**Tracked remote-controlled lawn mower for steep banks**

**Who needs it**
- Road authorities and contractors who mow embankments, dams and ditches.
- People slip on these banks and ride-on mowers roll over. The operator must stand on safe ground.

**What it must do**
- Cut 800 mm wide, at any height from 10 to 200 mm, set from the transmitter. Full change of height within 20 s.
- Work up, down and across banks of 35 degrees.
- Drive at 5 km/h or more on the flat.
- Mow for at least one hour at full load, then be back at work within five minutes. Crews work all day with no mains supply.
- Obey its transmitter at 100 m.

**Limits**
- Mass up to 350 kg, for a light trailer.
- At most 1.6 m long and 1.5 m wide, to fit the trailer bed, and 0.8 m high at every cutting height.
- Mean ground pressure on the level up to 15 kPa, so that wet banks aren't rutted.

**Safety**
- Blade tips no faster than ANSI B71.1 allows (96.5 m/s).
- One stop button on the machine, or a lost radio signal, stops travel, blades and height change. The mower then holds itself on a 35 degree bank.
- Hitting a stone or stump must not damage what turns the blades.

**Environment**
- Rain, wet grass, dust, thrown stones and constant vibration.

**Making it**
- 200 a year.
- The maker is a steel fabrication shop. This volume doesn't pay for moulds or press dies, and welders work from simple jigs.

**Design reasoning**

## What a 35 degree bank asks for

I plan for 300 kg, or 2,943 N.

- **Climbing:** 2,943 × sin 35° = 1,690 N. Rolling drag at a tenth of the load on the ground adds 240 N, so the tracks must pull 1,930 N.
- **Tipping sideways:** the lugs reach 650 mm from the middle. The centre of mass would have to stand 650 / tan 35° = 928 mm up, which is above the whole machine.
- **Ground pressure:** at the limits, 350 kg on 15 kPa needs 0.229 m². Two tracks 180 mm wide must each lie on the ground for 636 mm.

## Where the deck, engine and energy go

| Choice | Taken | Rejected | Why it loses |
|---|---|---|---|
| Deck | between the tracks, 1,336 mm wide overall | ahead of them | a 1,343 mm track loop plus a 898 mm deck is 2.2 m long; 1.6 m is allowed |
| Engine | on the deck, turning the cutter directly | on the frame rails | it sits 224 mm higher at a 115 mm cut, and its drive must follow 190 mm of deck travel |
| Energy | petrol engine and alternator | batteries alone | the cutter takes about 2.5 kW and the tracks 1.7 kW at full load: 4.2 kWh an hour, so several heavy sets a day |
| Deck guidance | cranks, hangers and two posts | hangers alone | with the cranks held, parallel hangers let the deck swing fore and aft |

The width follows from the cut: 800 mm of blades, 13 mm of air and a 3 mm skirt on each side make 832 mm. Hangers and tracks lie outside that.

## Tracks and their drives

The bought track has 40 links of 72 mm. Four rollers a side put 738 mm of it on the ground. The rollers straddle its guide horns, while sprocket and idler, 20 mm thick, run in the 34 mm between them. An M16 screw pushes the idler fork out to tension the track.

One sprocket turn moves nine links, 648 mm, so the pitch radius is 103 mm.

- **Needed:** 1,930 N / 2 × 0.103 m = 100 N m a side. Turning on the bank, with a sideways friction of 0.7, adds 0.7 × 2,411 N × 738 / (4 × 1,156) = 270 N a track, which makes 127 N m. The steel studs in the lugs may raise that friction to a guessed 1.0, which adds 385 N instead and makes 139 N m.
- **Given:** a 24 V, 1.5 kW motor with a 25:1 planetary gearbox gives 112 N m rated and 224 N m peak. Turns use the peak for seconds.
- **Bearings:** peak pull with 1 kN of pretension loads the shaft with 2.2 + 2 × 1 = 4.2 kN. The gearbox bearings take 7 kN.
- **Brake:** 12 N m × 25 = 300 N m a side, or 5.8 kN in all, against 1,690 N.
- **Studs:** one in each lug, 8 mm thick and 8 mm proud. The model leaves out what sinks into the ground. About 41 stand in the ground, so a friction of 1.0 asks each for 0.3 × 2,411 / 41 = 18 N on top of the 0.7 assumed for bare rubber.
- **Structure:** on the level each leg carries a quarter of the weight, 188 mm out from the rail: 138 N m, or 23 MPa in 50 × 40 × 3 tube. Side load on a bank, shocks and the welds' fatigue must be worked out before release.

## Lifting 92 kg by 190 mm

Each side lifts 450 N. An actuator pushes a bar that turns two bell cranks, and each crank lifts the deck by a 138 mm hanger. The worst point is near the upper end, where the actuator needs about 1,140 N of its 3,000 N, before friction. Its screw locks itself.

At the highest cut the hangers lean 62 degrees, so they pull the deck backwards with 1.9 times its weight. Two hardened 30 mm posts take this, in plain bearings that can rock. Climbing 35 degrees, each post takes 450 × (1.92 × cos 35° + sin 35°) = 966 N, which at 130 mm bends its tapped foot with 52 MPa; the thread's notch and shocks are still to be added.

## A cutter that meets stones

At 2,300 rpm the tips would run at 96.3 m/s, with almost nothing in hand for governor overshoot. So the governor is set to 2,200 rpm, where they run at π × 0.8 × 2,200 / 60 = 92.2 m/s. Each blade pulls 0.43 kg × 0.32 m × (230 rad/s)² = 7.3 kN on its bolt. Blades swing on their bolts, so a stone folds them back. They step down 12 mm, which keeps every bolt head above the cutting edge. Two M6 shear bolts drive the bar. With friction they should let go near 630 N m, below the 900 N m estimated for the crankshaft. The crank key bears on only 31 × 2.7 mm of the hub; whether it stands 630 N m has to be worked out too.

A wedge belt drives the alternator at 2.2 times engine speed, in a shut box whose walls are the deck's ribs.

## Pieces at 200 a year

| Pieces | Material | Process and what it asks |
|---|---|---|
| Rails, nose, cross tube, legs | S235 tube | sawn and drilled; crush tubes where bolts pass |
| Track beams | S235, 4 mm | laser-cut and folded, open below |
| Deck, skirts | S235, 4 and 3 mm | laser-cut, rolled, welded to sawn ribs |
| Sprockets, blade bar | S355 | laser-cut flat profiles |
| Wheel hubs | S235 | turned; finished bores come after welding |
| Rollers | PA6 | turned, with a bearing seat at each end |
| Cranks, hangers | S235, 8 mm | laser-cut, eyes finished in one jig; bronze bushes |
| Blades; blade bolts | 450 HB wear steel; 42CrMo4 | laser-cut, bent, ground; turned, hardened |
| Electrical box, alternator cover | DC01, 1.5 mm | laser-cut and folded |
| Bumper | S235 tube, 28 × 3 | loops, bow and hoop bent, each in one plane, at one radius; stays straight; joints coped |
| Flaps | NBR | laser-cut flat |

Engine, alternator, gearmotors, actuators, tracks, bearings and electrical units are bought, except the relay board.

## Leads and fuel across a moving deck

Leads to the deck leave the box through glands and hang in loops that take up the deck's travel. The receiver's antenna leaves the steel box too. Key and stop button lie in series in the rail that feeds every relay coil, the processor and the receiver.

The 5.4 litre tank lies across the frame with an outlet near each end, so the downhill end feeds the engine. The two hoses meet in a tee on the deck. At the highest cut, across a 35 degree bank, that tee stands above the last 0.8 litres, and the pump may then draw air from the uphill hose. The tee needs a lower place before release.

## Assembly and service

The frame is welded and coated, then takes rollers, idlers and drives. The deck is built on a bench with engine and cutter and raised from below. Its guides are shimmed to the posts and tightened once it runs free. Box, tank, lift and bumper follow, and the tracks go on last. The cutter comes off by one centre bolt.

## Check against the brief

- **Cut 800 mm, 10 to 200 mm high:** met where the studs sink in. Each presses with 2,943 N / 41 = 72 N on 50 mm², or 1.4 MPa. Hard, dry ground may bear that, and the lowest cut is then up to 18 mm. At 10 mm the skirts are 5 mm off the ground and will scrape on rough banks. The studs' length and the lift's lower end must be settled for hard ground, and the buyer must be asked whether 10 mm is meant for rough banks.
- **Height change:** met, 116 mm at 8 mm/s = 14.5 s.
- **35 degree banks:** drive torque met. Grip on wet grass, tipping over the rear rollers and the engine's oil and fuel supply are to be tested.
- **Speed:** met, 150 rpm × 0.648 m = 5.8 km/h.
- **One hour at full load:** to be tested with the alternator hot. The tracks draw up to 70 A, and lift, brakes and controls 12 A. That makes 82 A, and the alternator should give 90 × 4,900 / 5,000 = 88 A. Cutter and alternator then take 2.5 + 4.1 = 6.6 kW of the engine's 6.7 kW, and fuel should last about 1.7 hours at 3.2 l/h.
- **Quick restart:** fuel comes from a can, so no mains is needed; the five minutes are to be tested.
- **100 m range:** to be tested.
- **Mass:** 300 kg by estimate; to be weighed.
- **Size:** met, about 1,380 × 1,336 mm, and 708 mm high at the highest cut, or 716 mm on paving, where it stands on its studs.
- **Ground pressure:** met at 300 kg, 2,943 N / 0.266 m² = 11 kPa.
- **Tip speed:** met at governed speed, with 4.7% in hand; governor overshoot is to be tested. If it is more than that, the governor must be set lower still, which costs a little engine and alternator power.
- **Stop and hold:** button met for height change and, on the level, for travel, but missed for the blades, which run on; track brake torque met; lost signal and grip on the bank, both in stopping and at rest, to be tested. Holding takes tan 35° = 0.70 of the load on the ground, all of the 0.7 assumed for turning, and stopping downhill takes more, so the track lugs have steel studs, which will scratch paving and may tear wet turf in turns. If trials show ruts, other studs are needed.
- **Stone strike:** to be tested.
- **Rain and dust:** to be tested, since the box is fan-cooled through a filter.
- **Thrown stones and vibration:** to be tested. In front, only a 4 mm rubber flap hangs at blade height. Screws have lock nuts or threadlocker.
- **200 a year without moulds or dies:** met.

Trade-offs I accept, save the cutter's run-on and the unmatched actuators:

- The tracks reach 268 mm beyond the cut, so a strip stays along walls.
- The model that follows has no blade brake; the cutter may need about 8 s to stop. It needs a spring brake on the flywheel, held open only while the ignition is live; its torque and its room under the engine's shroud have to be worked out and the run-down timed.
- The engine gives 29 N m × 230 rad/s = 6.7 kW. At full output the alternator takes about 4.5 kW, so thick grass uphill must be cut slowly.
- Hard climbing could use 130 A, but the 20 Ah batteries would cover what the alternator lacks for half an hour at most. So the controller draws no more than 70 A. With drives that are 70% efficient, a 35 degree climb then runs at 70 × 24 × 0.7 / 1,930 = 0.61 m/s, or 2.2 km/h.
- The two actuators have no position sensors. If one lags, the deck binds on its posts. This stays open: each needs a sensor and its own relays, so that the board can keep them level.

The blade brake, the lower fuel tee and the actuators' sensors and relays must be made before release.

design.py (build123d, millimetres) builds the pieces and their assembly, and ends with product, the parts list, where each made piece names the folder of its shop programs. Its other words: bodies: what moves as one, the first standing still; joins: how the copies of a body hold; joints: a tree, each at 0 in the pose drawn; loops: pins that close a linkage; couples: gears, screws, belts and cables; cables: drawn only; order: each copy with the way it comes from, and how far; show: about six seconds of the product at work; yearly: how many are made in a year; spec: the ratings, loads, sizes and flows of such a product; drives: what moves each axis; tools: tool points with their payload. Part 1 of 4:

FILE: design.py
"""Tracked remote-controlled slope mower, 800 mm cut. +x is forward, +y its left, the ground at z = 0."""
from functools import cache
from math import acos, asin, atan2, cos, degrees, dist, hypot, pi, radians, sin, sqrt, tan

from build123d import *


SIDES = (-1, 1)  # right, left
CLEAR = {3: 3.4, 4: 4.5, 5: 5.5, 6: 6.6, 8: 9, 10: 11, 12: 13.5, 16: 17.5}  # clearance holes, ISO 273
CLINCH = {5: (6.4, 8.7, 2), 6: (8.7, 11, 4)}  # clinch nuts: hole, body, height
SLOT_PLAY, WIDE_HOLE = 3, 11  # where one weldment is bolted to another

# Track, 180 x 72 x 40
TRACK_Y, TRACK_W, TRACK_PITCH, TRACK_LINKS = 578, 180, 72, 40
CARCASS, CARCASS_EDGE, TREAD_W, LUG_H = 20, 8, 112, 16
HORN_GAP, HORN_W, HORN_H, HORN_L = 34, 10, 20, 28
TRACK_HOLE, SIPE_W, SIPE_PITCH = (56, 24), 2.5, 8
TRACK_STUD_D, TRACK_STUD_H, TRACK_STUD_Y = 8, 8, 58  # one in each lug; what sinks into the ground isn't drawn

# Wheels
SPROCKET_R, IDLER_R, WHEEL_T = 95, 102, 20
SPROCKET, IDLER, CARRIER = (-550, 240), (524, 244), (-51, 314)  # the track's cords close at 40 x 72
TEETH, TOOTH_R, TOOTH_ROOT, TOOTH_TIP = 18, 112, 17, 8  # two teeth between each pair of links
PITCH_R = TEETH / 2 * TRACK_PITCH / (2 * pi)
ROLLER_R, ROLLER_W, ROLLER_WAIST, ROLLER_GROOVE = 62, 104, 74, 58
ROLLER_Z = LUG_H + CARCASS + ROLLER_R
ROLLER_DX = (-369, -113, 113, 369)
CARRIER_R, CARRIER_W = 30, 32
BEARING, SMALL_BEARING = (20, 28.6, 47, 14), (12, 17.1, 28, 8)  # 6204 and 6001: bore, inner ring, outside, width
WHEEL_BORE, CARRIER_BORE, AXLE_D, CARRIER_AXLE_D = 40, 23, 25, 15
AXLE_BORE, CARRIER_AXLE_BORE, AXLE_PLAY = 10.5, 6.5, 0.5  # an axle is this much shorter than its fork, which the through bolt draws in
TIGHT_IN_NYLON, TIGHT_IN_STEEL, TIGHT_ON_AXLE = 0.2, 0.02, 0.01  # N7 and k5 in steel; each wheel is captive between its two bearings
SPACER_D, SMALL_SPACER_D, SPACER_PLAY, SPACER_LEAD = 27, 16, 0.1, 1
HUB_D, IDLER_HUB_W, SPROCKET_HUB_W = 60, 62, 50
HUB_COLLAR = (68, 6)

# Track beam, tensioner and idler fork
BEAM_X, BEAM_W, BEAM_T, BEAM_TOP, BEAM_LOW = -51, 124, 4, 200, 66
BEAM_HALF, BEAM_TOE, BEAM_SLOPE = 380, 422, (18, 22)
LOBE_HALF, SCALLOP_Z = 36, 96
BEAM_IN = TRACK_Y - BEAM_W / 2
STAND_GAP, STAND_T, STAND_FOOT, STAND_TOP = 66, 6, 84, 34
SLEEVE, SLEEVE_X = (50, 50, 4), (150, 329)
SLIDER, SLIDER_X = (40, 40, 3), (190, 375)
SLEEVE_Z = BEAM_TOP + SLEEVE[1] / 2
WEAR_STRIP = (150, 28, 1.5)  # on the slider's top and inner face, which leaves it 0.5 of play in the sleeve
SLIDER_Y, SLIDER_Z = TRACK_Y + WEAR_STRIP[2] / 2, BEAM_TOP + SLEEVE[2] + SLIDER[1] / 2
NUT_PLATE_T, TENSION_SCREW_L = 20, 110
FORK_GAP, FORK_T, FORK_NOSE, FORK_ROOT_H, FORK_ROOT_T = 68, 6, 22, 98, 10

# Frame
TUBE, TUBE_R, MITRE = (50, 50, 3), 5, 22.5
RAIL_Y, RAIL_Z, RAIL_REAR, CORNER_X, NOSE_X = 390, 420, -387, 450, 557
RAIL_OUT, RAIL_IN = RAIL_Y + TUBE[0] / 2, RAIL_Y - TUBE[0] / 2
RAIL_TOP, RAIL_LOW = RAIL_Z + TUBE[1] / 2, RAIL_Z - TUBE[1] / 2
NOSE_HALF = RAIL_Y - (NOSE_X - CORNER_X)
CROSS_X = RAIL_REAR + TUBE[0] / 2
SPARE_HOLES_X, SPARE_HOLE_D = (378, 430), 8
LEG, LEG_LEAN, LEG_X = (50, 40, 3), 30, (CROSS_X, 265)
FOOT_T, FOOT_W, FOOT_Z = 6, 76, (134, 240)
FOOT_IN = BEAM_IN - FOOT_T
LEG_L = (FOOT_IN - RAIL_Y) / sin(radians(LEG_LEAN))
UPRIGHT_T = 10
BOLT_TUBE_D, PIVOT_TUBE_D, WELD_PLAY = 14, 20, 0.2  # crush tubes, welded in flush where a bolt passes a hollow section
BOLT_TUBE_HOLE = BOLT_TUBE_D + WELD_PLAY

# Track drives
MOTOR_PLATE_T, MOTOR_PLATE_R = 8, 68
GEARBOX_Y = FOOT_IN - MOTOR_PLATE_T
GEARBOX_D, GEARBOX_L, PILOT_D, PILOT_L, GEARBOX_PCD, GEAR_RATIO = 115, 130, 80, 44, 100, 25
MOTOR_W, MOTOR_L, BRAKE_D, BRAKE_L = 110, 190, 105, 55
SHAFT_D, SHAFT_KEY, SHAFT_KEYWAY = 30, (8, 7, 40), 18.3  # DIN 6885 key
SHOULDER_L = TRACK_Y + WHEEL_T / 2 + 10 - SPROCKET_HUB_W - GEARBOX_Y
TIE, TIES = (40, 40, 2), ((-455, 280), (-500, 148))
DRIVE_BOLTS = ((-412, 268), (-412, 222), (-462, 178))

# Deck lift
LIFT_Y, PIVOT_X = 420, (-146, 208)
CRANK_T, CRANK_UP, CRANK_DOWN, CRANK_R = 8, (50, 82), (-105, -63), (24, 10, 16)
PIVOT_D, PIVOT_SHANK, PIVOT_HEAD, PIVOT_L, PIVOT_THREAD = 16, 12, (28, 5), 68, 20
PIVOT_SOCKET, JOURNAL_PLAY, BUSH_TIGHT = (5, 6, 9), 0.12, 0.06  # across flats, deep, drilled
BUSH_D, BUSH_FLANGE, END_PLAY = 20, 1, 1
HANGER_L, HANGER_W, HANGER_T, HANGER_BUSH_D, HANGER_SCREW = 138, 28, 8, 14, 8
BAR, BAR_END, BAR_SLOT = (25, 25, 2), 13, (9.2, 66)
BAR_L = PIVOT_X[1] - PIVOT_X[0]
BAR_X, BAR_Z = PIVOT_X[0] + CRANK_UP[0], RAIL_Z + CRANK_UP[1]
LUG_T, PIN_D, PIN_HOLE, PIN_HEAD = 4, 10, 10.2, (16, 3)
CLIP_GROOVE, PIN_TIP = (8, 1.05), 3  # DIN 6799
ACTUATOR_Z, TAIL_X, ROD_X = 580, -273, 97
ACTUATOR_TUBE, ROD_D = (137, 261), 24
POST_X, POST_Y, POST_D, POST_TOP = -5, 315, 30, 601
GUIDE_W, GUIDE_T, GUIDE_TOP, GUIDE_REACH, GUIDE_BOLT_DX = 138, 4, 481, 92, 38
SHIM = (110, 40, 2)
LM_D, LM_L, LM_FLANGE, LM_PCD, LM_SINK, LM_PLAY = 45, 123, (74, 10), 60, 6, 0.1  # a plain bearing in the sizes of an LMF30L
CUT_LOW, CUT_NOW, CUT_HIGH = 10, 115, 200

# Deck and cutter
DECK_TOP, DECK_T, DECK_HALF, DECK_FRONT, DECK_REAR = 215, 4, 416, 533, -365
DECK_LOW = DECK_TOP - DECK_T
FRONT_R, FRONT_CORNER_R, REAR_CORNER_R = 700, 180, 120
FRONT_CENTRE = DECK_FRONT - FRONT_R
FRONT_ANGLE = degrees(asin((DECK_HALF - FRONT_CORNER_R) / (FRONT_R - FRONT_CORNER_R)))
FRONT_CORNER_X = FRONT_CENTRE + (FRONT_R - FRONT_CORNER_R) * cos(radians(FRONT_ANGLE))
REAR_HALF = DECK_HALF - REAR_CORNER_R
SKIRT_T, SKIRT_H, APRON_H = 3, 101, 45
FLAP_T, FLAP_H, FLAP_SCREW_Z, FLAP_ANGLE = 4, 96, 192, 26.5
STRIP_T, STRIP_H = 2, 24
FLAP_SCREW_ANGLES, REAR_SCREW_Y = range(-25, 26, 5), range(-270, 271, 90)
DECK_LUG_W, DECK_LUG_LOW = 36, 165
DECK_LUG_Z = RAIL_Z + CRANK_DOWN[1] - sqrt(HANGER_L ** 2 - CRANK_DOWN[0] ** 2)
SHIELD_T, SHIELD_HALF, SHIELD_H, SHIELD_DROP = 3, 320, 54, 55  # its screws lie SHIELD_DROP under the flap's
POST_FOOT, FOOT_FLANGE, FOOT_PILOT = (60, 30), (90, 6), 40
RIB, RIB_X, RIB_Y, RIB_MITRE = (35, 4), (-240, 205), 125, 10  # angle 35 x 35 x 4; the inner faces of the belt's box
RIB_L, RIB_MID, RIB_LOW = RIB_X[1] - RIB_X[0], sum(RIB_X) / 2, DECK_LOW - RIB[0]
CROSS_RIB_HALF, POST_RIB_T, POST_RIB_Y = DECK_HALF - SKIRT_T, 5, 291
ENGINE_X, SEAT_D, SEAT_T, SEAT_HOLE, ENGINE_PCD = 83, 290, 6, 60, 254
ENGINE_Z = DECK_TOP + SEAT_T
CRANK_D, CRANK_L, CRANK_SHOULDER, CRANK_KEY, CRANK_KEYWAY = 25.4, 80, 15, (6.35, 6.35, 55), 16.1  # 1 inch shaft, 1/4 inch key
CRANK_BOLT, CRANK_BOLT_L = (11.11, 1.27), 44.45  # 7/16-20 UNF x 1 3/4
FAN_D, SHROUD_R, SHROUD_TOP = 186, 124, 290
PULLEY_R, SMALL_PULLEY_R, PULLEY_W, PULLEY_BOSS = 100, 45, 20, (44, 4)  # datum radii
BELT_W, BELT_H, BELT_OUT, GROOVE_DEPTH, GROOVE_ANGLE = 13, 10, 3, 14, 19  # SPA section, ISO 4183
BELT_Z = ENGINE_Z - CRANK_SHOULDER - PULLEY_BOSS[1] - PULLEY_W / 2
BELT_CENTRES, BELT_FITTING, BELT_TAKE_UP = 241, 19, 25  # a datum length of 950
ALTERNATOR_X = ENGINE_X - BELT_CENTRES
ALTERNATOR_D, ALTERNATOR_H, EAR_Y, EAR_T, EAR_R = 136, 150, 85, 14, 14
JACK_W, JACK_T, JACK_Z, JACK_SCREW_L = 28, 8, 9, 65
JACK_X = ALTERNATOR_X + BELT_FITTING + EAR_R + 1
CUT_D, BLADE_T, BLADE_W, BLADE_PIVOT, BLADE_HOLE, BLADE_EDGE, BEVEL = 800, 5, 60, 260, 22, 68, 28
BLADE_KNEE, BLADE_STEP, BLADE_BEND, BLADE_R = 28, 12, 20, 15  # the step keeps every bolt head above the edge
WING_L, WING_W, WING_ANGLE, WING_ROOT = 58, 22, 25, 8
BLADE_LEAD = 38  # the edge lies this far ahead of the bolt, which balances the wing
BLADE_PLAY, BLADE_END_PLAY = 0.3, 0.5
BLADE_BOLT_D, BLADE_BOLT_HEAD, BLADE_BOLT_L, BLADE_BOLT_THREAD, BLADE_BOLT_SOCKET = 16, (34, 5), 32, 24, (6, 7, 10)
BLADE_BAR_T, BLADE_BAR_W, DRIVE_SCREW_X = 10, (82, 56), 31  # wide at the hub and at the pivots
CUTTER_HUB, HUB_FLANGE, HUB_RIM = (44, 78), 8, 11  # waist and rims
HUB_SPIGOT, SPIGOT_PLAY = 38, 0.3
BLADE_BAR_LOW = CUT_NOW + BLADE_STEP + BLADE_T + BLADE_END_PLAY
HUB_LOW = BLADE_BAR_LOW + BLADE_BAR_T
CUTTER_HUB_L, SPIGOT_L = BELT_Z - PULLEY_W / 2 - HUB_LOW, BLADE_BAR_T - 0.5
GUARD_T, GUARD_GAP, GUARD_SCREWS_DX, GUARD_SCREW_OUT = 2, 2, (-190, 0, 190), 21
COVER_X, COVER_HALF, COVER_H, COVER_T, COVER_FOOT = (-256, -190, -80), 155, 228, 1.5, 26
COVER_SLOPE, COVER_NOTCH, COVER_SCREWS_X = 35, (16, 108), (-222, -100)
COVER_GLAND = (-130, 50)

# Bumper, laid out in its own leaning plane
BUMPER_AT, BUMPER_LEAN, BUMPER_D, BUMPER_WALL, BUMPER_R = (568, 499), 45, 28, 3, 56
BOW_DIP, BOW_RISE, BOW_HALF, BOW_KNEE, BOW_LOW, BOW_SWEEP = -5, 7, 610, 372, -163, 20
HOOP_HALF, HOOP_KNEE, HOOP_LEAN, HOOP_TOP = 345, -35, 35, 122
COPE_SHORT = 5  # a coped tube stops this far short of the other's axis
STAY_Y, SHOE, SHOE_BOLTS_Y = (120, 256), (48, 180, 6), (160, 216)
SHOE_Y = sum(STAY_Y) / 2

# Fuel tank
TANK, TANK_X, TANK_HALF, TANK_Z, TANK_END_T = (60, 150, 2), -296, 330, 470, 3
TANK_TOP, TANK_LOW = TANK_Z + TANK[1] / 2, TANK_Z - TANK[1] / 2
FILLER_Y, FILLER_D, FILLER_PITCH, FILLER_BORE, FILLER_H, FILLER_THREAD = 290, 42, 1.5, 34, 34, 14
OUTLET_Y, OUTLET, OUTLET_D, OUTLET_PITCH = 285, (24, 16), 10, 1  # one at each end, so that the lower one feeds on a bank
TAP_SEAL, TAP_THREAD = (10.2, 14, 1), 12  # DIN 7603
TAP_Z = TANK_LOW - OUTLET[1] - TAP_SEAL[2]
TANK_FOOT = (74, 40, 3, 48)
TEE_X, TEE_Z, TEE_ARM, TEE_LUG = -330, 9, 24, (17, 3)  # on the deck, below both outlets
HOSE_D, HOSE_Y, HOSE_CLIPS_X, CLIP_T, CLIP_REACH = 10, 205, (-200, -60), 1.5, 14
PUMP_ANGLE, PUMP_Z, PUMP, PUMP_INLET = 118, 250, (48, 24), 38

# Electrical box
BOX_T, BOX_HALF, BOX_REAR, BOX_LOW, BOX_TOP = 1.5, 475, -657, 300, 562
BOX_FLANGE, LID_CREASE, LID_SHOULDER, LID_LIP, LID_HALF = 30, -535, 469, 17, 479.5
FLOOR = BOX_LOW + BOX_T
LID_SLOPE = degrees(atan2(BOX_TOP - LID_SHOULDER, LID_CREASE - BOX_REAR))
LID_SCREW_X, LID_SCREWS_Y = -403, (-335, -110, 110, 335)
LID_PIN_Y = 225  # two pins keep the unscrewed lid from sliding off
REAR_SCREW_Z, REAR_SCREWS_Y = 317, (-335, 0, 335)
BOX_BOLTS_Y, FLOOR_BOLT_Y = (-330, -150, 150, 330), 425
FAN_AT, FAN_PITCH, GRILLE_R, GRILLE_SLOT = (-431, 446), 71.5, (19, 34), 4.5  # 80 mm fan
FILTER_AT, KEY_AT = (-436, 428), (-425, 505)
PANEL_X, STOP_Y, POWER_Y, METER_Y, METER_HOLE = -461, 0, -110, 125, (27, 68)
BUTTON_DOWN, BUTTONS_Y = 78, (-130, 0, 130)
GLAND_D, GLAND_BORE, GLAND_L = 25, 17, 26
WALL_GLANDS = ((-392, 478), (392, 478), (-345, 372), (345, 372))
FLOOR_GLANDS = ((-626, -105), (-626, 105))
BATTERY, BATTERY_X, STRAP_W, STRAP_T, STRAP_FOOT = (181, 77, 167), -512, 40, 2, 22
PAD_T, PAD_SQUEEZED = 10, 7  # foam all round takes up the batteries' tolerance
STRAP_X, STRAP_HALF = -520, BATTERY[1] + PAD_SQUEEZED + STRAP_T
BATTERY_STOP = (150, 20, 44, 2)
CONTROLLER, CONTROLLER_AT, CONTROLLER_HOLES = (140, 200, 62), (-478, -295), (120, 180)
BOARD, BOARD_AT, BOARD_HOLES, STANDOFF_H = (130, 90, 1.6), (-530, 345), (120, 80), 10
CONTACTOR_AT, SOLENOID_AT, BREAKER_AT, FUSE_AT = (-590, 230), (-520, -150), (-520, 150), (-585, 146)
CHARGE_FUSE_AT, CONNECTOR_AT, CONNECTOR = (-515, 234), (-428, 160), (46, 26, 56)
UNIT_HOLES, UNIT_FOOT_T, STUD_D = 64, 7, 5
RECEIVER_AT = (-612, 345)

UP, DOWN, AHEAD, BACK = (0, 0, 1), (0, 0, -1), (1, 0, 0), (-1, 0, 0)
ON_BASE = (Align.CENTER, Align.CENTER, Align.MIN)
UNDER = (Align.CENTER, Align.CENTER, Align.MAX)


def polar(r, angle, centre=(0, 0)):
    return centre[0] + r * cos(radians(angle)), centre[1] + r * sin(radians(angle))


def outline(*corners, mode=Mode.ADD):
    """Adds a polygon to the open sketch; a corner's third number is its radius."""
    points = [c[:2] for c in corners]
    if sum(a[0] * b[1] - a[1] * b[0] for a, b in zip(points, points[1:] + points[:1])) < 0:
        points.reverse()
    face = Face(Wire.make_polygon(points))
    for x, y, *radius in corners:
        if radius and radius[0]:
            face = face.fillet_2d(radius[0], [face.vertices().sort_by_distance((x, y, 0))[0]])
    add(face, mode=mode)


def folded(t, r, *points):
    """Adds the section of a sheet that lies to the left of the points, bent with the inner radius r."""
    ways = [atan2(b[1] - a[1], b[0] - a[0]) for a, b in zip(points, points[1:])]
    near, far = [], []
    for (x, y), before, after in zip(points, ways[:1] + ways, ways + ways[-1:]):
        turn = (after - before + pi) % (2 * pi) - pi
        radii = (0, 0) if not turn else (r + t, r) if turn > 0 else (r, r + t)
        near.append((x, y, radii[0]))
        far.append((*polar(t / cos(turn / 2), degrees(before + turn / 2) + 90, (x, y)), radii[1]))
    outline(*near, *far[::-1])


def tangent_angle(a, ra, b, rb):
    """Direction of the radii to the common tangent on the right of the way from circle a to circle b."""
    return degrees(atan2(b[1] - a[1], b[0] - a[0]) - acos((ra - rb) / dist(a, b)))


def arm(a, ra, b, rb):
    """Adds two circles and the taper between them to the open sketch."""
    add(Face(band_line([(a, ra), (b, rb)])))


def band_line(wheels, offset=0):
    """The closed line round wheels (centre, radius), taken anticlockwise."""
    wheels = [(c, r + offset) for c, r in wheels]
    pairs = list(zip(wheels, wheels[1:] + wheels[:1]))
    angles = [tangent_angle(*a, *b) for a, b in pairs]
    edges = []
    for ((c, r), (next_c, next_r)), on, off in zip(pairs, angles[-1:] + angles, angles):
        edges.append(Edge.make_three_point_arc(polar(r, on, c), polar(r, on + (off - on) % 360 / 2, c), polar(r, off, c)))
        edges.append(Edge.make_line(polar(r, off, c), polar(next_r, off, next_c)))
    return Wire(edges)


def sector(r, t, half):
    """Adds a strip t thick outside the radius r, half degrees to each side of +x."""
    inner, outer = ([polar(radius, a) for a in (-half, 0, half)] for radius in (r, r + t))
    add(Face(Wire([Edge.make_three_point_arc(*outer), Edge.make_line(outer[2], inner[2]),
                   Edge.make_three_point_arc(*inner[::-1]), Edge.make_line(inner[0], outer[0])])))


def holes(d, *points):
    """Takes round holes out of the open sketch."""
    with Locations(*points):
        Circle(d / 2, mode=Mode.SUBTRACT)


def bore(d, at, way, length):
    """Drills the open part from a point, along a direction."""
    with Locations(Plane(origin=at, z_dir=way)):
        Cylinder(d / 2, length, align=ON_BASE, mode=Mode.SUBTRACT)


def tube_section(size, plane=Plane.YZ):
    w, h, wall = size
    r = min(TUBE_R, 2 * wall)
    with BuildSketch(plane) as section:
        RectangleRounded(w, h, r)
        RectangleRounded(w - 2 * wall, h - 2 * wall, r - wall, mode=Mode.SUBTRACT)
    return section.sketch


def turned(*profile):
    """The half section (radius, z) of a round piece."""
    with BuildSketch(Plane.XZ) as section:
        outline(*profile)
    return section.sketch


def mitre(x, angle, keep, plane=Plane.XY):
    """Saws the open part through its axis at x; the cut runs along x by tan(angle) across the plane."""
    split(bisect_by=Plane(origin=(x, 0, 0), z_dir=plane.x_dir - plane.y_dir * tan(radians(angle))), keep=keep)


def corners(dx, dy, centre=(0, 0)):
    return [(centre[0] + i * dx / 2, centre[1] + j * dy / 2) for i in SIDES for j in SIDES]


def bolt_circle(d, centre=(0, 0)):
    return [polar(d / 2, a, centre) for a in range(45, 360, 90)]


# Frame

RAIL_SIDE_HOLES = [(x, PIVOT_TUBE_D + WELD_PLAY) for x in PIVOT_X] + [(POST_X + s * GUIDE_BOLT_DX, BOLT_TUBE_HOLE) for s in SIDES]
RAIL_TOP_HOLES = [(x, SPARE_HOLE_D) for x in SPARE_HOLES_X] + [(TANK_X, BOLT_TUBE_HOLE)]
CORNER_L = (NOSE_X - CORNER_X) * sqrt(2)


def make_rail():
    length = CORNER_X - RAIL_REAR
    with BuildPart() as rail:
        extrude(tube_section(TUBE), length + TUBE[0])
        mitre(length, -MITRE, Keep.BOTTOM)
        for x, d in RAIL_SIDE_HOLES:
            bore(d, (x - RAIL_REAR, -TUBE[0] / 2, 0), (0, 1, 0), TUBE[0])
        for x, d in RAIL_TOP_HOLES:
            bore(d, (x - RAIL_REAR, 0, TUBE[1] / 2), DOWN, TUBE[1])
    return rail.part


def mitred_tube(half):
    with BuildPart() as tube:
        extrude(tube_section(TUBE), half + TUBE[0], both=True)
        mitre(half, -MITRE, Keep.BOTTOM)
        mitre(-half, MITRE, Keep.TOP)
    return tube.part


def make_corner():
    return mitred_tube(CORNER_L / 2)


def make_nose():
    with BuildPart() as nose:
        add(mitred_tube(NOSE_HALF))
        for x in (s * y for s in SIDES for y in SHOE_BOLTS_Y):
            bore(BOLT_TUBE_HOLE, (x, 0, TUBE[1] / 2), DOWN, TUBE[1])
    return nose.part


def make_cross_tube():
    with BuildPart() as tube:
        extrude(tube_section(TUBE), RAIL_IN, both=True)
        for x in BOX_BOLTS_Y:
            bore(BOLT_TUBE_HOLE, (x, -TUBE[0] / 2, 0), (0, 1, 0), TUBE[0])
    return tube.part


def make_crush_tube():
    return make_ring(CLEAR[8], BOLT_TUBE_D, TUBE[0])


def make_pivot_tube():
    return make_ring(PIVOT_SHANK + 0.2, PIVOT_TUBE_D, TUBE[0])


def make_leg():
    with BuildPart() as leg:
        extrude(tube_section(LEG, Plane.YZ.offset(-LEG[0])), LEG_L + 2 * LEG[0])
        mitre(0, LEG_LEAN, Keep.TOP, Plane.XZ)
        mitre(LEG_L, LEG_LEAN - 90, Keep.BOTTOM, Plane.XZ)
    return leg.part


def make_front_foot():
    with BuildPart() as foot:
        with BuildSketch():
            RectangleRounded(FOOT_W, FOOT_Z[1] - FOOT_Z[0], 6)
        extrude(amount=FOOT_T / 2, both=True)
    return foot.part


def make_rear_foot():
    """Takes the rear leg and the drive carrier's three bolts"""
    front, edge = FOOT_W / 2, 20
    bolts = [(x - CROSS_X, z - BEAM_TOP) for x, z in DRIVE_BOLTS]
    low, top, rear = FOOT_Z[0] - BEAM_TOP, bolts[0][1] + edge, bolts[2][0] - edge
    with BuildPart() as foot:
        with BuildSketch():
            outline((front, low, 6), (front, FOOT_Z[1] - BEAM_TOP, 6), (bolts[0][0] + edge, top, 12), (bolts[0][0] - edge, top, 12),
                    (rear, bolts[2][1] + edge / 2, 12), (rear, bolts[2][1] - edge, 12), (bolts[0][0] - edge / 2, low, 6))
            holes(CLEAR[12], *bolts)
        extrude(amount=FOOT_T / 2, both=True)
    return foot.part


def make_beam():
    half, run, drop = BEAM_W / 2, *BEAM_SLOPE
    top, low, knee = BEAM_TOP - ROLLER_Z, BEAM_LOW - ROLLER_Z, BEAM_TOP - ROLLER_Z - drop - 2 * BEAM_T
    with BuildPart() as beam:
        with BuildSketch(Plane.YZ):
            folded(BEAM_T, BEAM_T, (half, low), (half, top - drop), (half - run, top), (-half, top), (-half, low))
        extrude(amount=BEAM_TOE, both=True)
        with BuildSketch(Plane.XZ):
            outline((-BEAM_TOE, low, 20), (BEAM_TOE, low, 20), (BEAM_HALF, knee), (BEAM_HALF, top + 1), (-BEAM_HALF, top + 1), (-BEAM_HALF, knee))
            rise = SCALLOP_Z - BEAM_LOW
            for a, b in zip(ROLLER_DX, ROLLER_DX[1:]):
                r = (((b - a) / 2 - LOBE_HALF) ** 2 + rise ** 2) / (2 * rise)
                holes(2 * r, ((a + b) / 2, low + rise - r))
            fillet([v for v in vertices() if abs(v.Y - low) < 0.01 and abs(v.X) < ROLLER_DX[-1]], 60)
            holes(CLEAR[10], *[(x, 0) for x in ROLLER_DX])
        extrude(amount=BEAM_W, both=True, mode=Mode.INTERSECT)
    return beam.part


def make_stand():
    low = BEAM_TOP - CARRIER[1]
    with BuildPart() as stand:
        with BuildSketch():
            outline((-STAND_FOOT / 2, low), (STAND_FOOT / 2, low), (STAND_TOP / 2 - 3, 14, 10), (3 - STAND_TOP / 2, 14, 10))
            holes(CLEAR[6], (0, 0))
        extrude(amount=STAND_T / 2, both=True)
    return stand.part


def make_sleeve():
    with BuildPart() as sleeve:
        extrude(tube_section(SLEEVE), SLEEVE_X[1] - SLEEVE_X[0])
    return sleeve.part


def make_nut_plate():
    with BuildPart() as plate:
        with BuildSketch():
            RectangleRounded(*SLEEVE[:2], TUBE_R)
            holes(16, (0, 0))
        extrude(amount=NUT_PLATE_T)
    return plate.part


def make_upright():
    """Its foot laps the whole height of the rail's side and is welded all round."""
    foot = RAIL_LOW + 3 - ACTUATOR_Z
    with BuildPart() as upright:
        with BuildSketch():
            outline((-63, foot, 3), (-20, foot, 3), (-16, -148, 20), (19, -124, 20), (31, -90, 30), (12, -42, 30), (20, 18, 15), (-14, 18, 15),
                    (-63, -130, 60))
            holes(PIN_HOLE, (0, 0))
        extrude(amount=UPRIGHT_T / 2, both=True)
    return upright.part


# Running gear

TRACK_WHEELS = [(SPROCKET, SPROCKET_R), ((BEAM_X + ROLLER_DX[0], ROLLER_Z), ROLLER_R), ((BEAM_X + ROLLER_DX[-1], ROLLER_Z), ROLLER_R),
                (IDLER, IDLER_R), (CARRIER, CARRIER_R)]


def make_track():
    """Rubber on steel cords, with two rows of ribbed lugs outside, guide horns inside and a hole for each two teeth."""
    cord = PITCH_R - SPROCKET_R
    crown = CARCASS - cord + LUG_H
    lug_top = [(-6, 15), (36, 15), (36, 27), (17, 30), (9, 50), (9, 72), (-9, 72), (-11, 46), (-6, 30)]
    lug_root = [(-11, 12.5), (41, 12.5), (41, 32), (22, 36), (14, 52), (16, 89), (-16, 89), (-16, 45), (-11, 28)]
    with BuildPart() as lug:
        for height, points in ((CARCASS - cord - 7, lug_root), (crown, lug_top)):
            with BuildSketch(Plane.XY.offset(height)):
                outline(*points)
        loft(ruled=True)
        for s in SIDES:
            with BuildSketch(Plane.YZ.offset(s * SIPE_PITCH / 2)):
                outline((70, crown), (85, crown - 19), (90, crown - 19), (90, crown))
            extrude(amount=SIPE_W / 2, both=True, mode=Mode.SUBTRACT)
        with BuildSketch(Plane.XZ.offset(-HORN_GAP / 2)):
            outline((-HORN_L / 2, 4 - cord), (-HORN_L / 4, -cord - HORN_H), (HORN_L / 4, -cord - HORN_H), (HORN_L / 2, 4 - cord))
        extrude(amount=-HORN_W)
    line = band_line(TRACK_WHEELS, cord)
    start = line.param_at_point((SPROCKET[0] - PITCH_R, SPROCKET[1], 0))

    def link(k):
        u = (start + k / TRACK_LINKS) % 1
        way = line.tangent_at(u)
        return Location(Plane(origin=line.position_at(u), x_dir=way, z_dir=(way.Y, -way.X, 0)))

    with BuildPart() as track:
        extrude(Face(band_line(TRACK_WHEELS, CARCASS)), TRACK_W / 2, both=True)
        thin = CARCASS - CARCASS_EDGE
        rims = ((thin, -TRACK_W / 2), (0, -TREAD_W / 2), (0, TREAD_W / 2), (thin, TRACK_W / 2))
        add(Solid.make_loft([Pos(0, 0, z) * band_line(TRACK_WHEELS, offset) for offset, z in rims], ruled=True), mode=Mode.SUBTRACT)
        with Locations(*[link(k) for k in range(TRACK_LINKS)]):
            Box(*TRACK_HOLE, 2 * CARCASS, mode=Mode.SUBTRACT)
        add([link(k + 0.5) * Rot(0, 0, turn) * solid for k in range(TRACK_LINKS) for turn in (0, 180) for solid in lug.solids()], clean=False)
        stud = Pos(0, TRACK_STUD_Y, crown - TRACK_STUD_H) * Solid.make_cylinder(TRACK_STUD_D / 2, 2 * TRACK_STUD_H)
        add([link(k + 0.5) * Rot(0, 0, turn) * stud for k in range(TRACK_LINKS) for turn in (0, 180)], clean=False)
        with BuildSketch():
            Rectangle(4 * TRACK_Y, 2 * LUG_H, align=(Align.CENTER, Align.MAX))
        extrude(amount=TRACK_W, both=True, mode=Mode.SUBTRACT, clean=False)
    return track.part


def wheel_bore(width, bearing, through, tight):
    """The inner side of a wheel's half section: a bearing seat at each end."""
    seat, half = (bearing[2] - tight) / 2, width / 2
    upper = [(seat + 0.6, half), (seat, half - 0.6), (seat, half - bearing[3]), (through / 2, half - bearing[3])]
    return upper + [(r, -z) for r, z in upper[::-1]]


def make_roller():
    half, groove, waist = ROLLER_W / 2, ROLLER_GROOVE / 2, ROLLER_WAIST / 2
    rim = [(waist, groove), (ROLLER_R, groove), (ROLLER_R, half - 2), (ROLLER_R - 2, half)]
    with BuildPart() as roller:
        revolve(turned(*[(r, -z) for r, z in rim[::-1]], *rim, *wheel_bore(ROLLER_W, BEARING, WHEEL_BORE, TIGHT_IN_NYLON)), Axis.Z)
    return roller.part


def make_carrier_roller():
    half = CARRIER_W / 2
    with BuildPart() as roller:
        revolve(turned((CARRIER_R - 2, -half), (CARRIER_R, 2 - half), (CARRIER_R, half - 2), (CARRIER_R - 2, half),
                       *wheel_bore(CARRIER_W, SMALL_BEARING, CARRIER_BORE, TIGHT_IN_NYLON)), Axis.Z)
    return roller.part


def axle(gap, wheel_w, bearing, d, through):
    """A hollow axle that one bolt clamps between two cheeks, with a shoulder for each bearing"""
    half, seat, shoulder = (gap - AXLE_PLAY) / 2, (bearing[0] + TIGHT_ON_AXLE) / 2, wheel_w / 2 - bearing[3]
    end = [(d / 2, shoulder), (seat, shoulder), (seat, half - 0.6), (seat - 0.6, half), (through / 2 + 0.6, half), (through / 2, half - 0.6)]
    with BuildPart() as part:
        revolve(turned(*[(r, -z) for r, z in end[::-1]], *end), Axis.Z)
    return part.part


def make_roller_axle():
    return axle(BEAM_W - 2 * BEAM_T, ROLLER_W, BEARING, AXLE_D, AXLE_BORE)


def make_idler_axle():
    return axle(FORK_GAP, IDLER_HUB_W, BEARING, AXLE_D, AXLE_BORE)


def make_carrier_axle():
    return axle(STAND_GAP, CARRIER_W, SMALL_BEARING, CARRIER_AXLE_D, CARRIER_AXLE_BORE)


def spacer(gap, wheel_w, bearing, d):
    """Holds a bearing's inner ring off the cheek; its chamfer leads the wheel into the fork"""
    inner, length = bearing[0] / 2 + 0.1, (gap - AXLE_PLAY - wheel_w) / 2 - SPACER_PLAY
    with BuildPart() as ring:
        revolve(turned((inner, 0), (d / 2, 0), (d / 2, length - SPACER_LEAD), (d / 2 - SPACER_LEAD, length), (inner, length)), Axis.Z)
    return ring.part


def make_roller_spacer():
    return spacer(BEAM_W - 2 * BEAM_T, ROLLER_W, BEARING, SPACER_D)


def make_idler_spacer():
    return spacer(FORK_GAP, IDLER_HUB_W, BEARING, SPACER_D)


def make_carrier_spacer():
    return spacer(STAND_GAP, CARRIER_W, SMALL_BEARING, SMALL_SPACER_D)


def make_idler():
    with BuildPart() as idler:
        with BuildSketch():
            Circle(IDLER_R)
            holes(HUB_D + 0.4, (0, 0))
            with PolarLocations(0, 4):
                SlotArc(CenterArc((0, 0), 68, -107, 44, mode=Mode.PRIVATE), WHEEL_T, mode=Mode.SUBTRACT)
        extrude(amount=WHEEL_T / 2, both=True)
    return idler.part


def hub_rim(low, high):
    """The outer side of a hub's half section, with a collar that the wheel plate lies against."""
    r, collar, face = HUB_D / 2, HUB_COLLAR[0] / 2, -WHEEL_T / 2
    return [(r - 1, low), (r, low + 1), (r, face - HUB_COLLAR[1]), (collar, face - HUB_COLLAR[1]), (collar, face), (r, face), (r, high - 1), (r - 1, high)]


def make_idler_hub():
    with BuildPart() as hub:
        revolve(turned(*hub_rim(-IDLER_HUB_W / 2, IDLER_HUB_W / 2), *wheel_bore(IDLER_HUB_W, BEARING, WHEEL_BORE, TIGHT_IN_STEEL)), Axis.Z)
    return hub.part


def make_sprocket():
    root = sqrt(SPROCKET_R ** 2 - (TOOTH_ROOT / 2) ** 2)
    with BuildPart() as sprocket:
        with BuildSketch():
            Circle(SPROCKET_R)
            with PolarLocations(0, TEETH, 180 / TEETH):
                outline((root, -TOOTH_ROOT / 2), (TOOTH_R, -TOOTH_TIP / 2, 3), (TOOTH_R, TOOTH_TIP / 2, 3), (root, TOOTH_ROOT / 2))
            fillet([v for v in vertices() if hypot(v.X, v.Y) < SPROCKET_R + 0.1], 4)
            holes(HUB_D + 0.4, (0, 0))
            with PolarLocations(0, 5):
                SlotArc(CenterArc((0, 0), 58, -11, 22, mode=Mode.PRIVATE), 28, mode=Mode.SUBTRACT)
        extrude(amount=WHEEL_T / 2, both=True)
    return sprocket.part


SPROCKET_HUB_Z = (WHEEL_T / 2 + 10 - SPROCKET_HUB_W, WHEEL_T / 2 + 10)


def keyway(width, reach, low, high):
    with Locations((0, 0, low)):
        Box(reach, width, high - low, align=(Align.MIN, Align.CENTER, Align.MIN), mode=Mode.SUBTRACT)


def plain_bore(d, low, high):
    return [(d / 2 + 0.6, high), (d / 2, high - 0.6), (d / 2, low + 0.6), (d / 2 + 0.6, low)]


def make_sprocket_hub():
    with BuildPart() as hub:
        revolve(turned(*hub_rim(*SPROCKET_HUB_Z), *plain_bore(SHAFT_D, *SPROCKET_HUB_Z)), Axis.Z)
        keyway(SHAFT_KEY[0], SHAFT_KEYWAY, *SPROCKET_HUB_Z)
    return hub.part


def make_slider():
    with BuildPart() as slider:
        extrude(tube_section(SLIDER), SLIDER_X[1] - SLIDER_X[0])
    return slider.part


def make_wear_strip():
    with BuildPart() as strip:
        with BuildSketch():
            RectangleRounded(*WEAR_STRIP[:2], 4)
        extrude(amount=WEAR_STRIP[2])
    return strip.part


def make_slider_cap():
    """The tension screw bears on it"""
    with BuildPart() as cap:
        with BuildSketch():
            RectangleRounded(SLIDER[0] - 3, SLIDER[1] - 3, 4)
        extrude(amount=FORK_T)
    return cap.part


def make_fork_root():
    with BuildPart() as root:
        with BuildSketch():
            Rectangle(FORK_GAP + 2 * FORK_T, FORK_ROOT_H)
        extrude(amount=FORK_ROOT_T)
    return root.part


def make_fork_cheek():
    root, low = SLIDER_X[1] + FORK_ROOT_T - IDLER[0], FORK_NOSE - FORK_ROOT_H
    with BuildPart() as cheek:
        with BuildSketch():
            outline((root, low), (FORK_NOSE, 4 - FORK_NOSE, 18), (FORK_NOSE, FORK_NOSE, 18), (root, FORK_NOSE))
            holes(CLEAR[10], (0, 0))
        extrude(amount=FORK_T / 2, both=True)
    return cheek.part


def make_motor_plate():
    """Carries a gearmotor by its pilot and four screws"""
    local = lambda p: (p[0] - SPROCKET[0], p[1] - SPROCKET[1])
    front, top, low = DRIVE_BOLTS[0][0] + 18, TIES[0][1] + 28, TIES[1][1] - 28
    with BuildPart() as plate:
        with BuildSketch():
            outline((-MOTOR_PLATE_R, top - SPROCKET[1], 60), (-MOTOR_PLATE_R, -40, 60), (*local((TIES[1][0] - 26, low)), 10),
                    (*local((TIES[1][0] + 28, low)), 10), (*local((front, BEAM_TOP)), 10), (*local((front, top)), 10))
            holes(PILOT_D + 0.4, (0, 0))
            holes(CLEAR[10], *bolt_circle(GEARBOX_PCD))
            holes(CLEAR[12], *map(local, DRIVE_BOLTS))
        extrude(amount=MOTOR_PLATE_T / 2, both=True)
    return plate.part


def make_tie():
    """Joins the motor plates; the upper one bears the box"""
    with BuildPart() as tie:
        extrude(tube_section(TIE), GEARBOX_Y, both=True)
        for s in SIDES:
            bore(BOLT_TUBE_HOLE, (s * FLOOR_BOLT_Y, 0, TIE[1] / 2), DOWN, TIE[1])
    return tie.part


def make_tie_tube():
    return make_ring(CLEAR[8], BOLT_TUBE_D, TIE[1])


# Deck lift

def make_crank():
    with BuildPart() as crank:
        with BuildSketch():
            arm((0, 0), CRANK_R[0], CRANK_UP, CRANK_R[1])
            arm((0, 0), CRANK_R[0], CRANK_DOWN, CRANK_R[2])
            holes(BUSH_D, (0, 0))
            holes(PIN_HOLE, CRANK_UP)
            holes(HANGER_SCREW, CRANK_DOWN)
        extrude(amount=CRANK_T / 2, both=True)
    return crank.part


def flanged_bush(bore_d, d, length, flange_d):
    with BuildPart() as bush:
        revolve(turned((bore_d / 2, 0), (flange_d / 2, 0), (flange_d / 2, BUSH_FLANGE), (d / 2, BUSH_FLANGE),
                       (d / 2, length - 0.4), (d / 2 - 0.4, length), (bore_d / 2, length)), Axis.Z)
    return bush.part


CRANK_BUSH = (PIVOT_D, BUSH_D + BUSH_TIGHT, BUSH_FLANGE + CRANK_T, 28)
HANGER_BUSH = (HANGER_SCREW + 0.2, HANGER_BUSH_D - 0.08, BUSH_FLANGE + HANGER_T + END_PLAY, 22)
JOURNAL_L = BUSH_FLANGE + CRANK_T + END_PLAY


def make_crank_bush():
    return flanged_bush(*CRANK_BUSH)


def make_hanger_bush():
    return flanged_bush(*HANGER_BUSH)


def shoulder_bolt(head, journal_d, journal_l, shank_d, length, socket):
    """A nut draws its shoulder tight, while a key in its tip holds it."""
    rim, journal, shank, top = head[0] / 2, journal_d / 2, shank_d / 2, journal_l + head[1]
    with BuildPart() as bolt:
        revolve(turned((0, -length), (shank - 1.2, -length), (shank, 1.2 - length), (shank, 0), (journal, 0), (journal, journal_l),
                       (rim, journal_l), (rim, top - 3), (rim - 5, top), (0, top)), Axis.Z)
        bore(socket[0], (0, 0, -length), UP, socket[2])
        hexagon(socket[0], -length, socket[1] - length, Mode.SUBTRACT)
    return bolt.part


def make_pivot_pin():
    return shoulder_bolt(PIVOT_HEAD, PIVOT_D - JOURNAL_PLAY, JOURNAL_L, PIVOT_SHANK, PIVOT_L, PIVOT_SOCKET)


def make_hanger():
    with BuildPart() as hanger:
        with BuildSketch():
            SlotCenterToCenter(HANGER_L, HANGER_W)
            holes(HANGER_BUSH_D, (-HANGER_L / 2, 0), (HANGER_L / 2, 0))
        extrude(amount=HANGER_T / 2, both=True)
    return hanger.part


def make_bar():
    """The cranks' upper arms enter it through slots in its underside."""
    with BuildPart() as bar:
        extrude(tube_section(BAR), BAR_L / 2 + BAR_END, both=True)
        for s in SIDES:
            bore(PIN_HOLE, (s * BAR_L / 2, -BAR[0] / 2, 0), (0, 1, 0), BAR[0])
        with BuildSketch(Plane.XY.offset(-BAR[1] / 2)):
            with Locations((-BAR_L / 2, 0), (BAR_L / 2, 0)):
                SlotOverall(2 * BAR_SLOT[1], BAR_SLOT[0])
        extrude(amount=BAR[2], mode=Mode.SUBTRACT)
    return bar.part


def make_bar_lug():
    low = BAR_Z - ACTUATOR_Z + 2
    with BuildPart() as lug:
        with BuildSketch():
            outline((-12, low, 2), (36, low, 2), (9, 12, 10), (-13, 12, 10))
            holes(PIN_HOLE, (0, 0))
        extrude(amount=LUG_T / 2, both=True)
    return lug.part


def clevis_pin(grip):
    r, groove, seat = PIN_D / 2, CLIP_GROOVE[0] / 2, -grip - END_PLAY
    tip = seat - CLIP_GROOVE[1] - PIN_TIP
    with BuildPart() as pin:
        revolve(turned((0, tip), (r - 0.8, tip), (r, tip + 0.8), (r, seat - CLIP_GROOVE[1]), (groove, seat - CLIP_GROOVE[1]), (groove, seat), (r, seat), (r, 0),
                       (PIN_HEAD[0] / 2, 0), (PIN_HEAD[0] / 2, PIN_HEAD[1] - 1), (PIN_HEAD[0] / 2 - 1, PIN_HEAD[1]), (0, PIN_HEAD[1])), Axis.Z)
    return pin.part


ROD_GRIP = BAR[0] + 2 * LUG_T


def make_short_pin():
    return clevis_pin(BAR[0])


def make_long_pin():
    return clevis_pin(ROD_GRIP)


def make_guide_bracket():
    """A shelf for the linear bearing, with its back on the rail and a gusset folded down at each side."""
    back, half, low, bend = RAIL_IN - SHIM[2] - POST_Y, GUIDE_W / 2, RAIL_LOW - GUIDE_TOP, 2 * GUIDE_T
    nose, relief = back - GUIDE_REACH, back - bend - GUIDE_T
    with BuildPart() as bracket:
        with BuildSketch(Plane.YZ):
            folded(GUIDE_T, GUIDE_T, (back, low), (back, 0), (nose, 0))
        extrude(amount=half - bend, both=True)
        with BuildSketch(Plane.XZ.offset(-nose)):
            folded(GUIDE_T, GUIDE_T, (half, low), (half, 0), (-half, 0), (-half, low))
        extrude(amount=nose - relief)
        with BuildSketch(Plane.YZ):
            outline((nose, -24), (nose, low), (relief - 16, low))
        extrude(amount=half, both=True, mode=Mode.SUBTRACT)
        bore(LM_D + 0.5, (0, 0, 0), DOWN, GUIDE_T)
        for x, y in bolt_circle(LM_PCD):
            bore(CLEAR[6], (x, y, 0), DOWN, GUIDE_T)
        for s in SIDES:
            bore(CLEAR[8], (s * GUIDE_BOLT_DX, back, RAIL_Z - GUIDE_TOP), (0, -1, 0), GUIDE_T)
    return bracket.part


def make_guide_shim():
    """Between rail and bracket. Its thickness is picked at fitting, so that both posts run free"""
    with BuildPart() as shim:
        with BuildSketch():
            RectangleRounded(*SHIM[:2], 4)
            holes(CLEAR[8], *[(s * GUIDE_BOLT_DX, 0) for s in SIDES])
        extrude(amount=SHIM[2])
    return shim.part


POST_L, POST_TAP_DEPTH = POST_TOP - DECK_TOP, 32


def make_post():
    r = POST_D / 2
    with BuildPart() as post:
        revolve(turned((0, 0), (r - 1, 0), (r, 1), (r, POST_L - 1), (r - 1, POST_L), (0, POST_L)), Axis.Z)
        bore(16, (0, 0, 0), UP, POST_TAP_DEPTH)
        bore(16, (0, 0, POST_L), DOWN, POST_TAP_DEPTH)
    return post.part


def make_post_foot():
    """Its pilot finds it on the deck, and its flange lies over a rib."""
    r, h, seat = POST_FOOT[0] / 2, POST_FOOT[1], POST_D / 2 + 0.05
    flange, t, pilot, hole = FOOT_FLANGE[0] / 2, FOOT_FLANGE[1], (FOOT_PILOT - 2 * WELD_PLAY) / 2, CLEAR[16] / 2
    with BuildPart() as foot:
        revolve(turned((hole, -DECK_T), (pilot - 0.6, -DECK_T), (pilot, 0.6 - DECK_T), (pilot, 0), (flange, 0), (flange, t), (r, t), (r, h - 3), (r - 3, h),
                       (seat + 0.8, h), (seat, h - 0.8), (seat, 0), (hole, 0)), Axis.Z)
    return foot.part


# Deck and cutter

GUARD_SCREWS = [(RIB_MID + dx, s * (RIB_Y + GUARD_SCREW_OUT)) for s in SIDES for dx in GUARD_SCREWS_DX]
GUARD_SCREWS += [(x + s * GUARD_SCREW_OUT, 0) for s, x in zip(SIDES, RIB_X)]
COVER_SCREWS = [(x, s * (COVER_HALF + COVER_FOOT / 2 + 1)) for x in COVER_SCREWS_X for s in SIDES]
CLIP_SCREWS, TEE_SCREW = [(x, HOSE_Y + CLIP_REACH) for x in HOSE_CLIPS_X], (TEE_X - TEE_LUG[0], 0)
ENGINE_BOLTS = bolt_circle(ENGINE_PCD, (ENGINE_X, 0))


def make_deck_plate():
    nose = polar(FRONT_R, FRONT_ANGLE, (FRONT_CENTRE, 0))
    with BuildPart() as plate:
        with BuildSketch():
            with BuildLine():
                Line((DECK_REAR, 0), (DECK_REAR, REAR_HALF))
                RadiusArc((DECK_REAR, REAR_HALF), (DECK_REAR + REAR_CORNER_R, DECK_HALF), REAR_CORNER_R)
                Line((DECK_REAR + REAR_CORNER_R, DECK_HALF), (FRONT_CORNER_X, DECK_HALF))
                RadiusArc((FRONT_CORNER_X, DECK_HALF), nose, FRONT_CORNER_R)
                RadiusArc(nose, (DECK_FRONT, 0), FRONT_R)
                mirror(about=Plane.XZ)
            make_face()
            holes(SEAT_HOLE, (ENGINE_X, 0))
            holes(CLEAR[10], *ENGINE_BOLTS)
            holes(FOOT_PILOT, (POST_X, -POST_Y), (POST_X, POST_Y))
            holes(CLINCH[6][0], *COVER_SCREWS, *CLIP_SCREWS, TEE_SCREW)
            holes(2 * SMALL_PULLEY_R + 12, (ALTERNATOR_X, 0))
            with Locations(*[(ALTERNATOR_X + (BELT_FITTING - BELT_TAKE_UP) / 2, s * EAR_Y) for s in SIDES]):
                RectangleRounded(BELT_FITTING + BELT_TAKE_UP + CLEAR[10], CLEAR[10], 1, mode=Mode.SUBTRACT)
        extrude(amount=DECK_T)
    return plate.part


def rib(half, screws_x):
    """An angle, standing on its flange, to which the belt guard is screwed."""
    leg, t = RIB
    with BuildPart() as angle:
        with BuildSketch(Plane.YZ):
            outline((0, 0), (leg, 0), (leg, t), (t, t), (t, leg), (0, leg))
        extrude(amount=half, both=True)
        for x in screws_x:
            bore(CLINCH[6][0], (x, GUARD_SCREW_OUT, 0), UP, t)
    return angle.part


def make_long_rib():
    return rib(RIB_L / 2, GUARD_SCREWS_DX)


def make_cross_rib():
    """From skirt to skirt. The two carry the engine and the posts, and shut the ends of the belt's box."""
    with BuildPart() as cross:
        add(rib(CROSS_RIB_HALF + 1, [0]))
        mitre(CROSS_RIB_HALF, -RIB_MITRE, Keep.BOTTOM)
        mitre(-CROSS_RIB_HALF, RIB_MITRE, Keep.TOP)
    return cross.part


def make_post_rib():
    with BuildPart() as flat:
        Box(RIB_L, POST_RIB_T, RIB[0])
    return flat.part


def make_side_skirt():
    corner = (FRONT_CORNER_X, DECK_HALF - FRONT_CORNER_R)
    rear = DECK_REAR + REAR_CORNER_R
    with BuildPart() as skirt:
        with BuildSketch():
            with BuildLine():
                for inset in (0, SKIRT_T):
                    CenterArc(corner, FRONT_CORNER_R - inset, FRONT_ANGLE, 90 - FRONT_ANGLE)
                    Line((FRONT_CORNER_X, DECK_HALF - inset), (rear, DECK_HALF - inset))
                    CenterArc((rear, REAR_HALF), REAR_CORNER_R - inset, 90, 90)
                Line(polar(FRONT_CORNER_R, FRONT_ANGLE, corner), polar(FRONT_CORNER_R - SKIRT_T, FRONT_ANGLE, corner))
                Line((DECK_REAR, REAR_HALF), (DECK_REAR + SKIRT_T, REAR_HALF))
            make_face()
        extrude(amount=SKIRT_H / 2, both=True)
    return skirt.part


APRON_Z = (DECK_LOW - APRON_H - FLAP_SCREW_Z, DECK_LOW - FLAP_SCREW_Z)
FLAP_Z = (STRIP_H / 2 + 2 - FLAP_H, STRIP_H / 2 + 2)
STRIP_Z = (-STRIP_H / 2, STRIP_H / 2)
FRONT_APRON = (FRONT_R - SKIRT_T, SKIRT_T, FRONT_ANGLE, APRON_Z, CLEAR[6])
FRONT_FLAP = (FRONT_R, FLAP_T, FLAP_ANGLE, FLAP_Z, CLEAR[6])
FRONT_STRIP = (FRONT_R + FLAP_T, STRIP_T, FLAP_ANGLE, STRIP_Z, CLEAR[6])

def front_band(r, t, half, heights, hole):
    with BuildPart() as band:
        with BuildSketch(Plane.XY.offset(heights[0])):
            sector(r, t, half)
        extrude(amount=heights[1] - heights[0])
        for a in FLAP_SCREW_ANGLES:
            bore(hole, (*polar(r - 1, a), 0), (*polar(1, a), 0), t + 2)
    return band.part


def make_front_apron():
    return front_band(*FRONT_APRON)


def make_front_flap():
    """Cut flat; the strip's screws bend it round the apron"""
    return front_band(*FRONT_FLAP)


def make_front_strip():
    return front_band(*FRONT_STRIP)


def rear_band(t, half, heights, hole, rows=(0,)):
    with BuildPart() as band:
        with BuildSketch():
            outline((-half, heights[0]), (half, heights[0]), (half, heights[1]), (-half, heights[1]))
            holes(hole, *[(y, z) for y in REAR_SCREW_Y for z in rows])
        extrude(amount=t)
    return band.part


def make_rear_apron():
    return rear_band(SKIRT_T, REAR_HALF, APRON_Z, CLEAR[6])


def make_rear_flap():
    return rear_band(FLAP_T, SHIELD_HALF, FLAP_Z, CLEAR[6], (0, -SHIELD_DROP))


def make_rear_shield():
    """Hangs on the flap at the blades' height. It laps the ends of both skirts, so grass lifts it but a boot can't push it in."""
    return rear_band(SHIELD_T, SHIELD_HALF, about(SHIELD_H), CLEAR[6])


def make_rear_strip():
    return rear_band(STRIP_T, REAR_HALF - 6, STRIP_Z, CLEAR[6])


def make_deck_lug():
    half, low = DECK_LUG_W / 2, DECK_LUG_LOW - DECK_LUG_Z
    with BuildPart() as lug:
        with BuildSketch():
            outline((-half, low, 4), (half, low, 4), (half, half, half - 1), (-half, half, half - 1))
            holes(HANGER_SCREW, (0, 0))
        extrude(amount=CRANK_T / 2, both=True)
    return lug.part


def make_engine_seat():
    with BuildPart() as seat:
        with BuildSketch():
            Circle(SEAT_D / 2)
            holes(ENGINE_PCD - 70, (0, 0))
            holes(CLEAR[10], *bolt_circle(ENGINE_PCD))
        extrude(amount=SEAT_T)
    return seat.part


def make_jack_lug():
    with BuildPart() as lug:
        with BuildSketch():
            outline((-JACK_W / 2, -JACK_Z), (JACK_W / 2, -JACK_Z), (JACK_W / 2, 14, 8), (-JACK_W / 2, 14, 8))
            holes(8, (0, 0))
        extrude(amount=JACK_T)
    return lug.part


def pulley_rim(pitch_r):
    r, root = pitch_r + BELT_OUT, BELT_W / 2 - GROOVE_DEPTH * tan(radians(GROOVE_ANGLE))
    upper = [(r - GROOVE_DEPTH, root), (r, BELT_W / 2), (r, PULLEY_W / 2 - 0.6), (r - 0.6, PULLEY_W / 2)]
    return [(x, -z) for x, z in upper[::-1]] + upper


def make_pulley():
    """Its boss lies against the crankshaft's shoulder and keeps the belt under the engine's bolts."""
    boss, low, top = PULLEY_BOSS[0] / 2, -PULLEY_W / 2, PULLEY_W / 2 + PULLEY_BOSS[1]
    with BuildPart() as pulley:
        revolve(turned(*pulley_rim(PULLEY_R), (boss, PULLEY_W / 2), (boss, top - 0.6), (boss - 0.6, top), *plain_bore(CRANK_D, low, top)), Axis.Z)
        keyway(CRANK_KEY[0], CRANK_KEYWAY, low, top)
    return pulley.part


def make_cutter_hub():
    """A spool. Its spigot centres the bar, its lower rim takes the shear bolts, and its upper rim fills the hole in the belt guard."""
    waist, rim, spigot, neck = CUTTER_HUB[0] / 2, CUTTER_HUB[1] / 2, (HUB_SPIGOT - SPIGOT_PLAY) / 2, CUTTER_HUB_L - HUB_RIM
    with BuildPart() as hub:
        revolve(turned((spigot - 0.6, -SPIGOT_L), (spigot, 0.6 - SPIGOT_L), (spigot, 0), (rim - 1, 0), (rim, 1), (rim, HUB_FLANGE), (waist, HUB_FLANGE),
                       (waist, neck), (rim, neck), (rim, CUTTER_HUB_L - 1), (rim - 1, CUTTER_HUB_L), *plain_bore(CRANK_D, -SPIGOT_L, CUTTER_HUB_L)), Axis.Z)
        keyway(CRANK_KEY[0], CRANK_KEYWAY, -SPIGOT_L, CUTTER_HUB_L)
        for s in SIDES:
            bore(CLEAR[6], (s * DRIVE_SCREW_X, 0, 0), UP, HUB_FLANGE)
    return hub.part


BLADE_BOLT_HOLE = BLADE_BOLT_D + 0.2


def make_blade_bar():
    """It is balanced on a mandrel with its blades, which are paired by weight"""
    with BuildPart() as bar:
        with BuildSketch():
            for s in SIDES:
                arm((0, 0), BLADE_BAR_W[0] / 2, (s * BLADE_PIVOT, 0), BLADE_BAR_W[1] / 2)
            holes(HUB_SPIGOT, (0, 0))
            holes(CLEAR[6], *[(s * DRIVE_SCREW_X, 0) for s in SIDES])
            holes(BLADE_BOLT_HOLE, *[(s * BLADE_PIVOT, 0) for s in SIDES])
        extrude(amount=BLADE_BAR_T)
    return bar.part


BLADE_TIP = round(sqrt((CUT_D / 2) ** 2 - BLADE_LEAD ** 2) - BLADE_PIVOT, 1)


def make_blade():
    """Swings on its bolt, which is the origin, and folds back under the bar at a stone. Its leading edge is ground; the wing behind lifts the grass."""
    back, tail, foot = BLADE_W - BLADE_LEAD, -BLADE_BAR_W[1] / 2, BLADE_KNEE + BLADE_STEP / tan(radians(BLADE_BEND))
    root, wing_end = back + WING_ROOT, BLADE_TIP - 4
    with BuildPart() as blade:
        with BuildSketch(Plane.XZ):
            folded(BLADE_T, BLADE_R, (tail, BLADE_STEP), (BLADE_KNEE, BLADE_STEP), (foot, 0), (BLADE_TIP, 0))
        extrude(amount=BLADE_W, both=True)
        with BuildSketch():
            outline((tail, -BLADE_LEAD, 30), (BLADE_TIP, -BLADE_LEAD), (wing_end, root), (wing_end - WING_L, root), (wing_end - WING_L, back, WING_ROOT - 1),
                    (tail, back, 24))
            holes(BLADE_HOLE, (0, 0))
        extrude(amount=BLADE_STEP + BLADE_T, mode=Mode.INTERSECT)
        with BuildSketch(Plane.YZ.offset(wing_end)):
            folded(BLADE_T, BLADE_R, (root, 0), (root + BLADE_T, 0), polar(WING_W, WING_ANGLE, (root + BLADE_T, 0)))
        extrude(amount=-WING_L)
        with BuildSketch(Plane.YZ.offset(BLADE_TIP)):
            outline((-BLADE_LEAD, 0), (BLADE_T / tan(radians(BEVEL)) - BLADE_LEAD, BLADE_T), (-BLADE_LEAD, BLADE_T))
        extrude(amount=-BLADE_EDGE, mode=Mode.SUBTRACT)
    return blade.part


def make_blade_bolt():
    return shoulder_bolt(BLADE_BOLT_HEAD, BLADE_HOLE - BLADE_PLAY, BLADE_T + BLADE_END_PLAY, BLADE_BOLT_D, BLADE_BOLT_L, BLADE_BOLT_SOCKET)
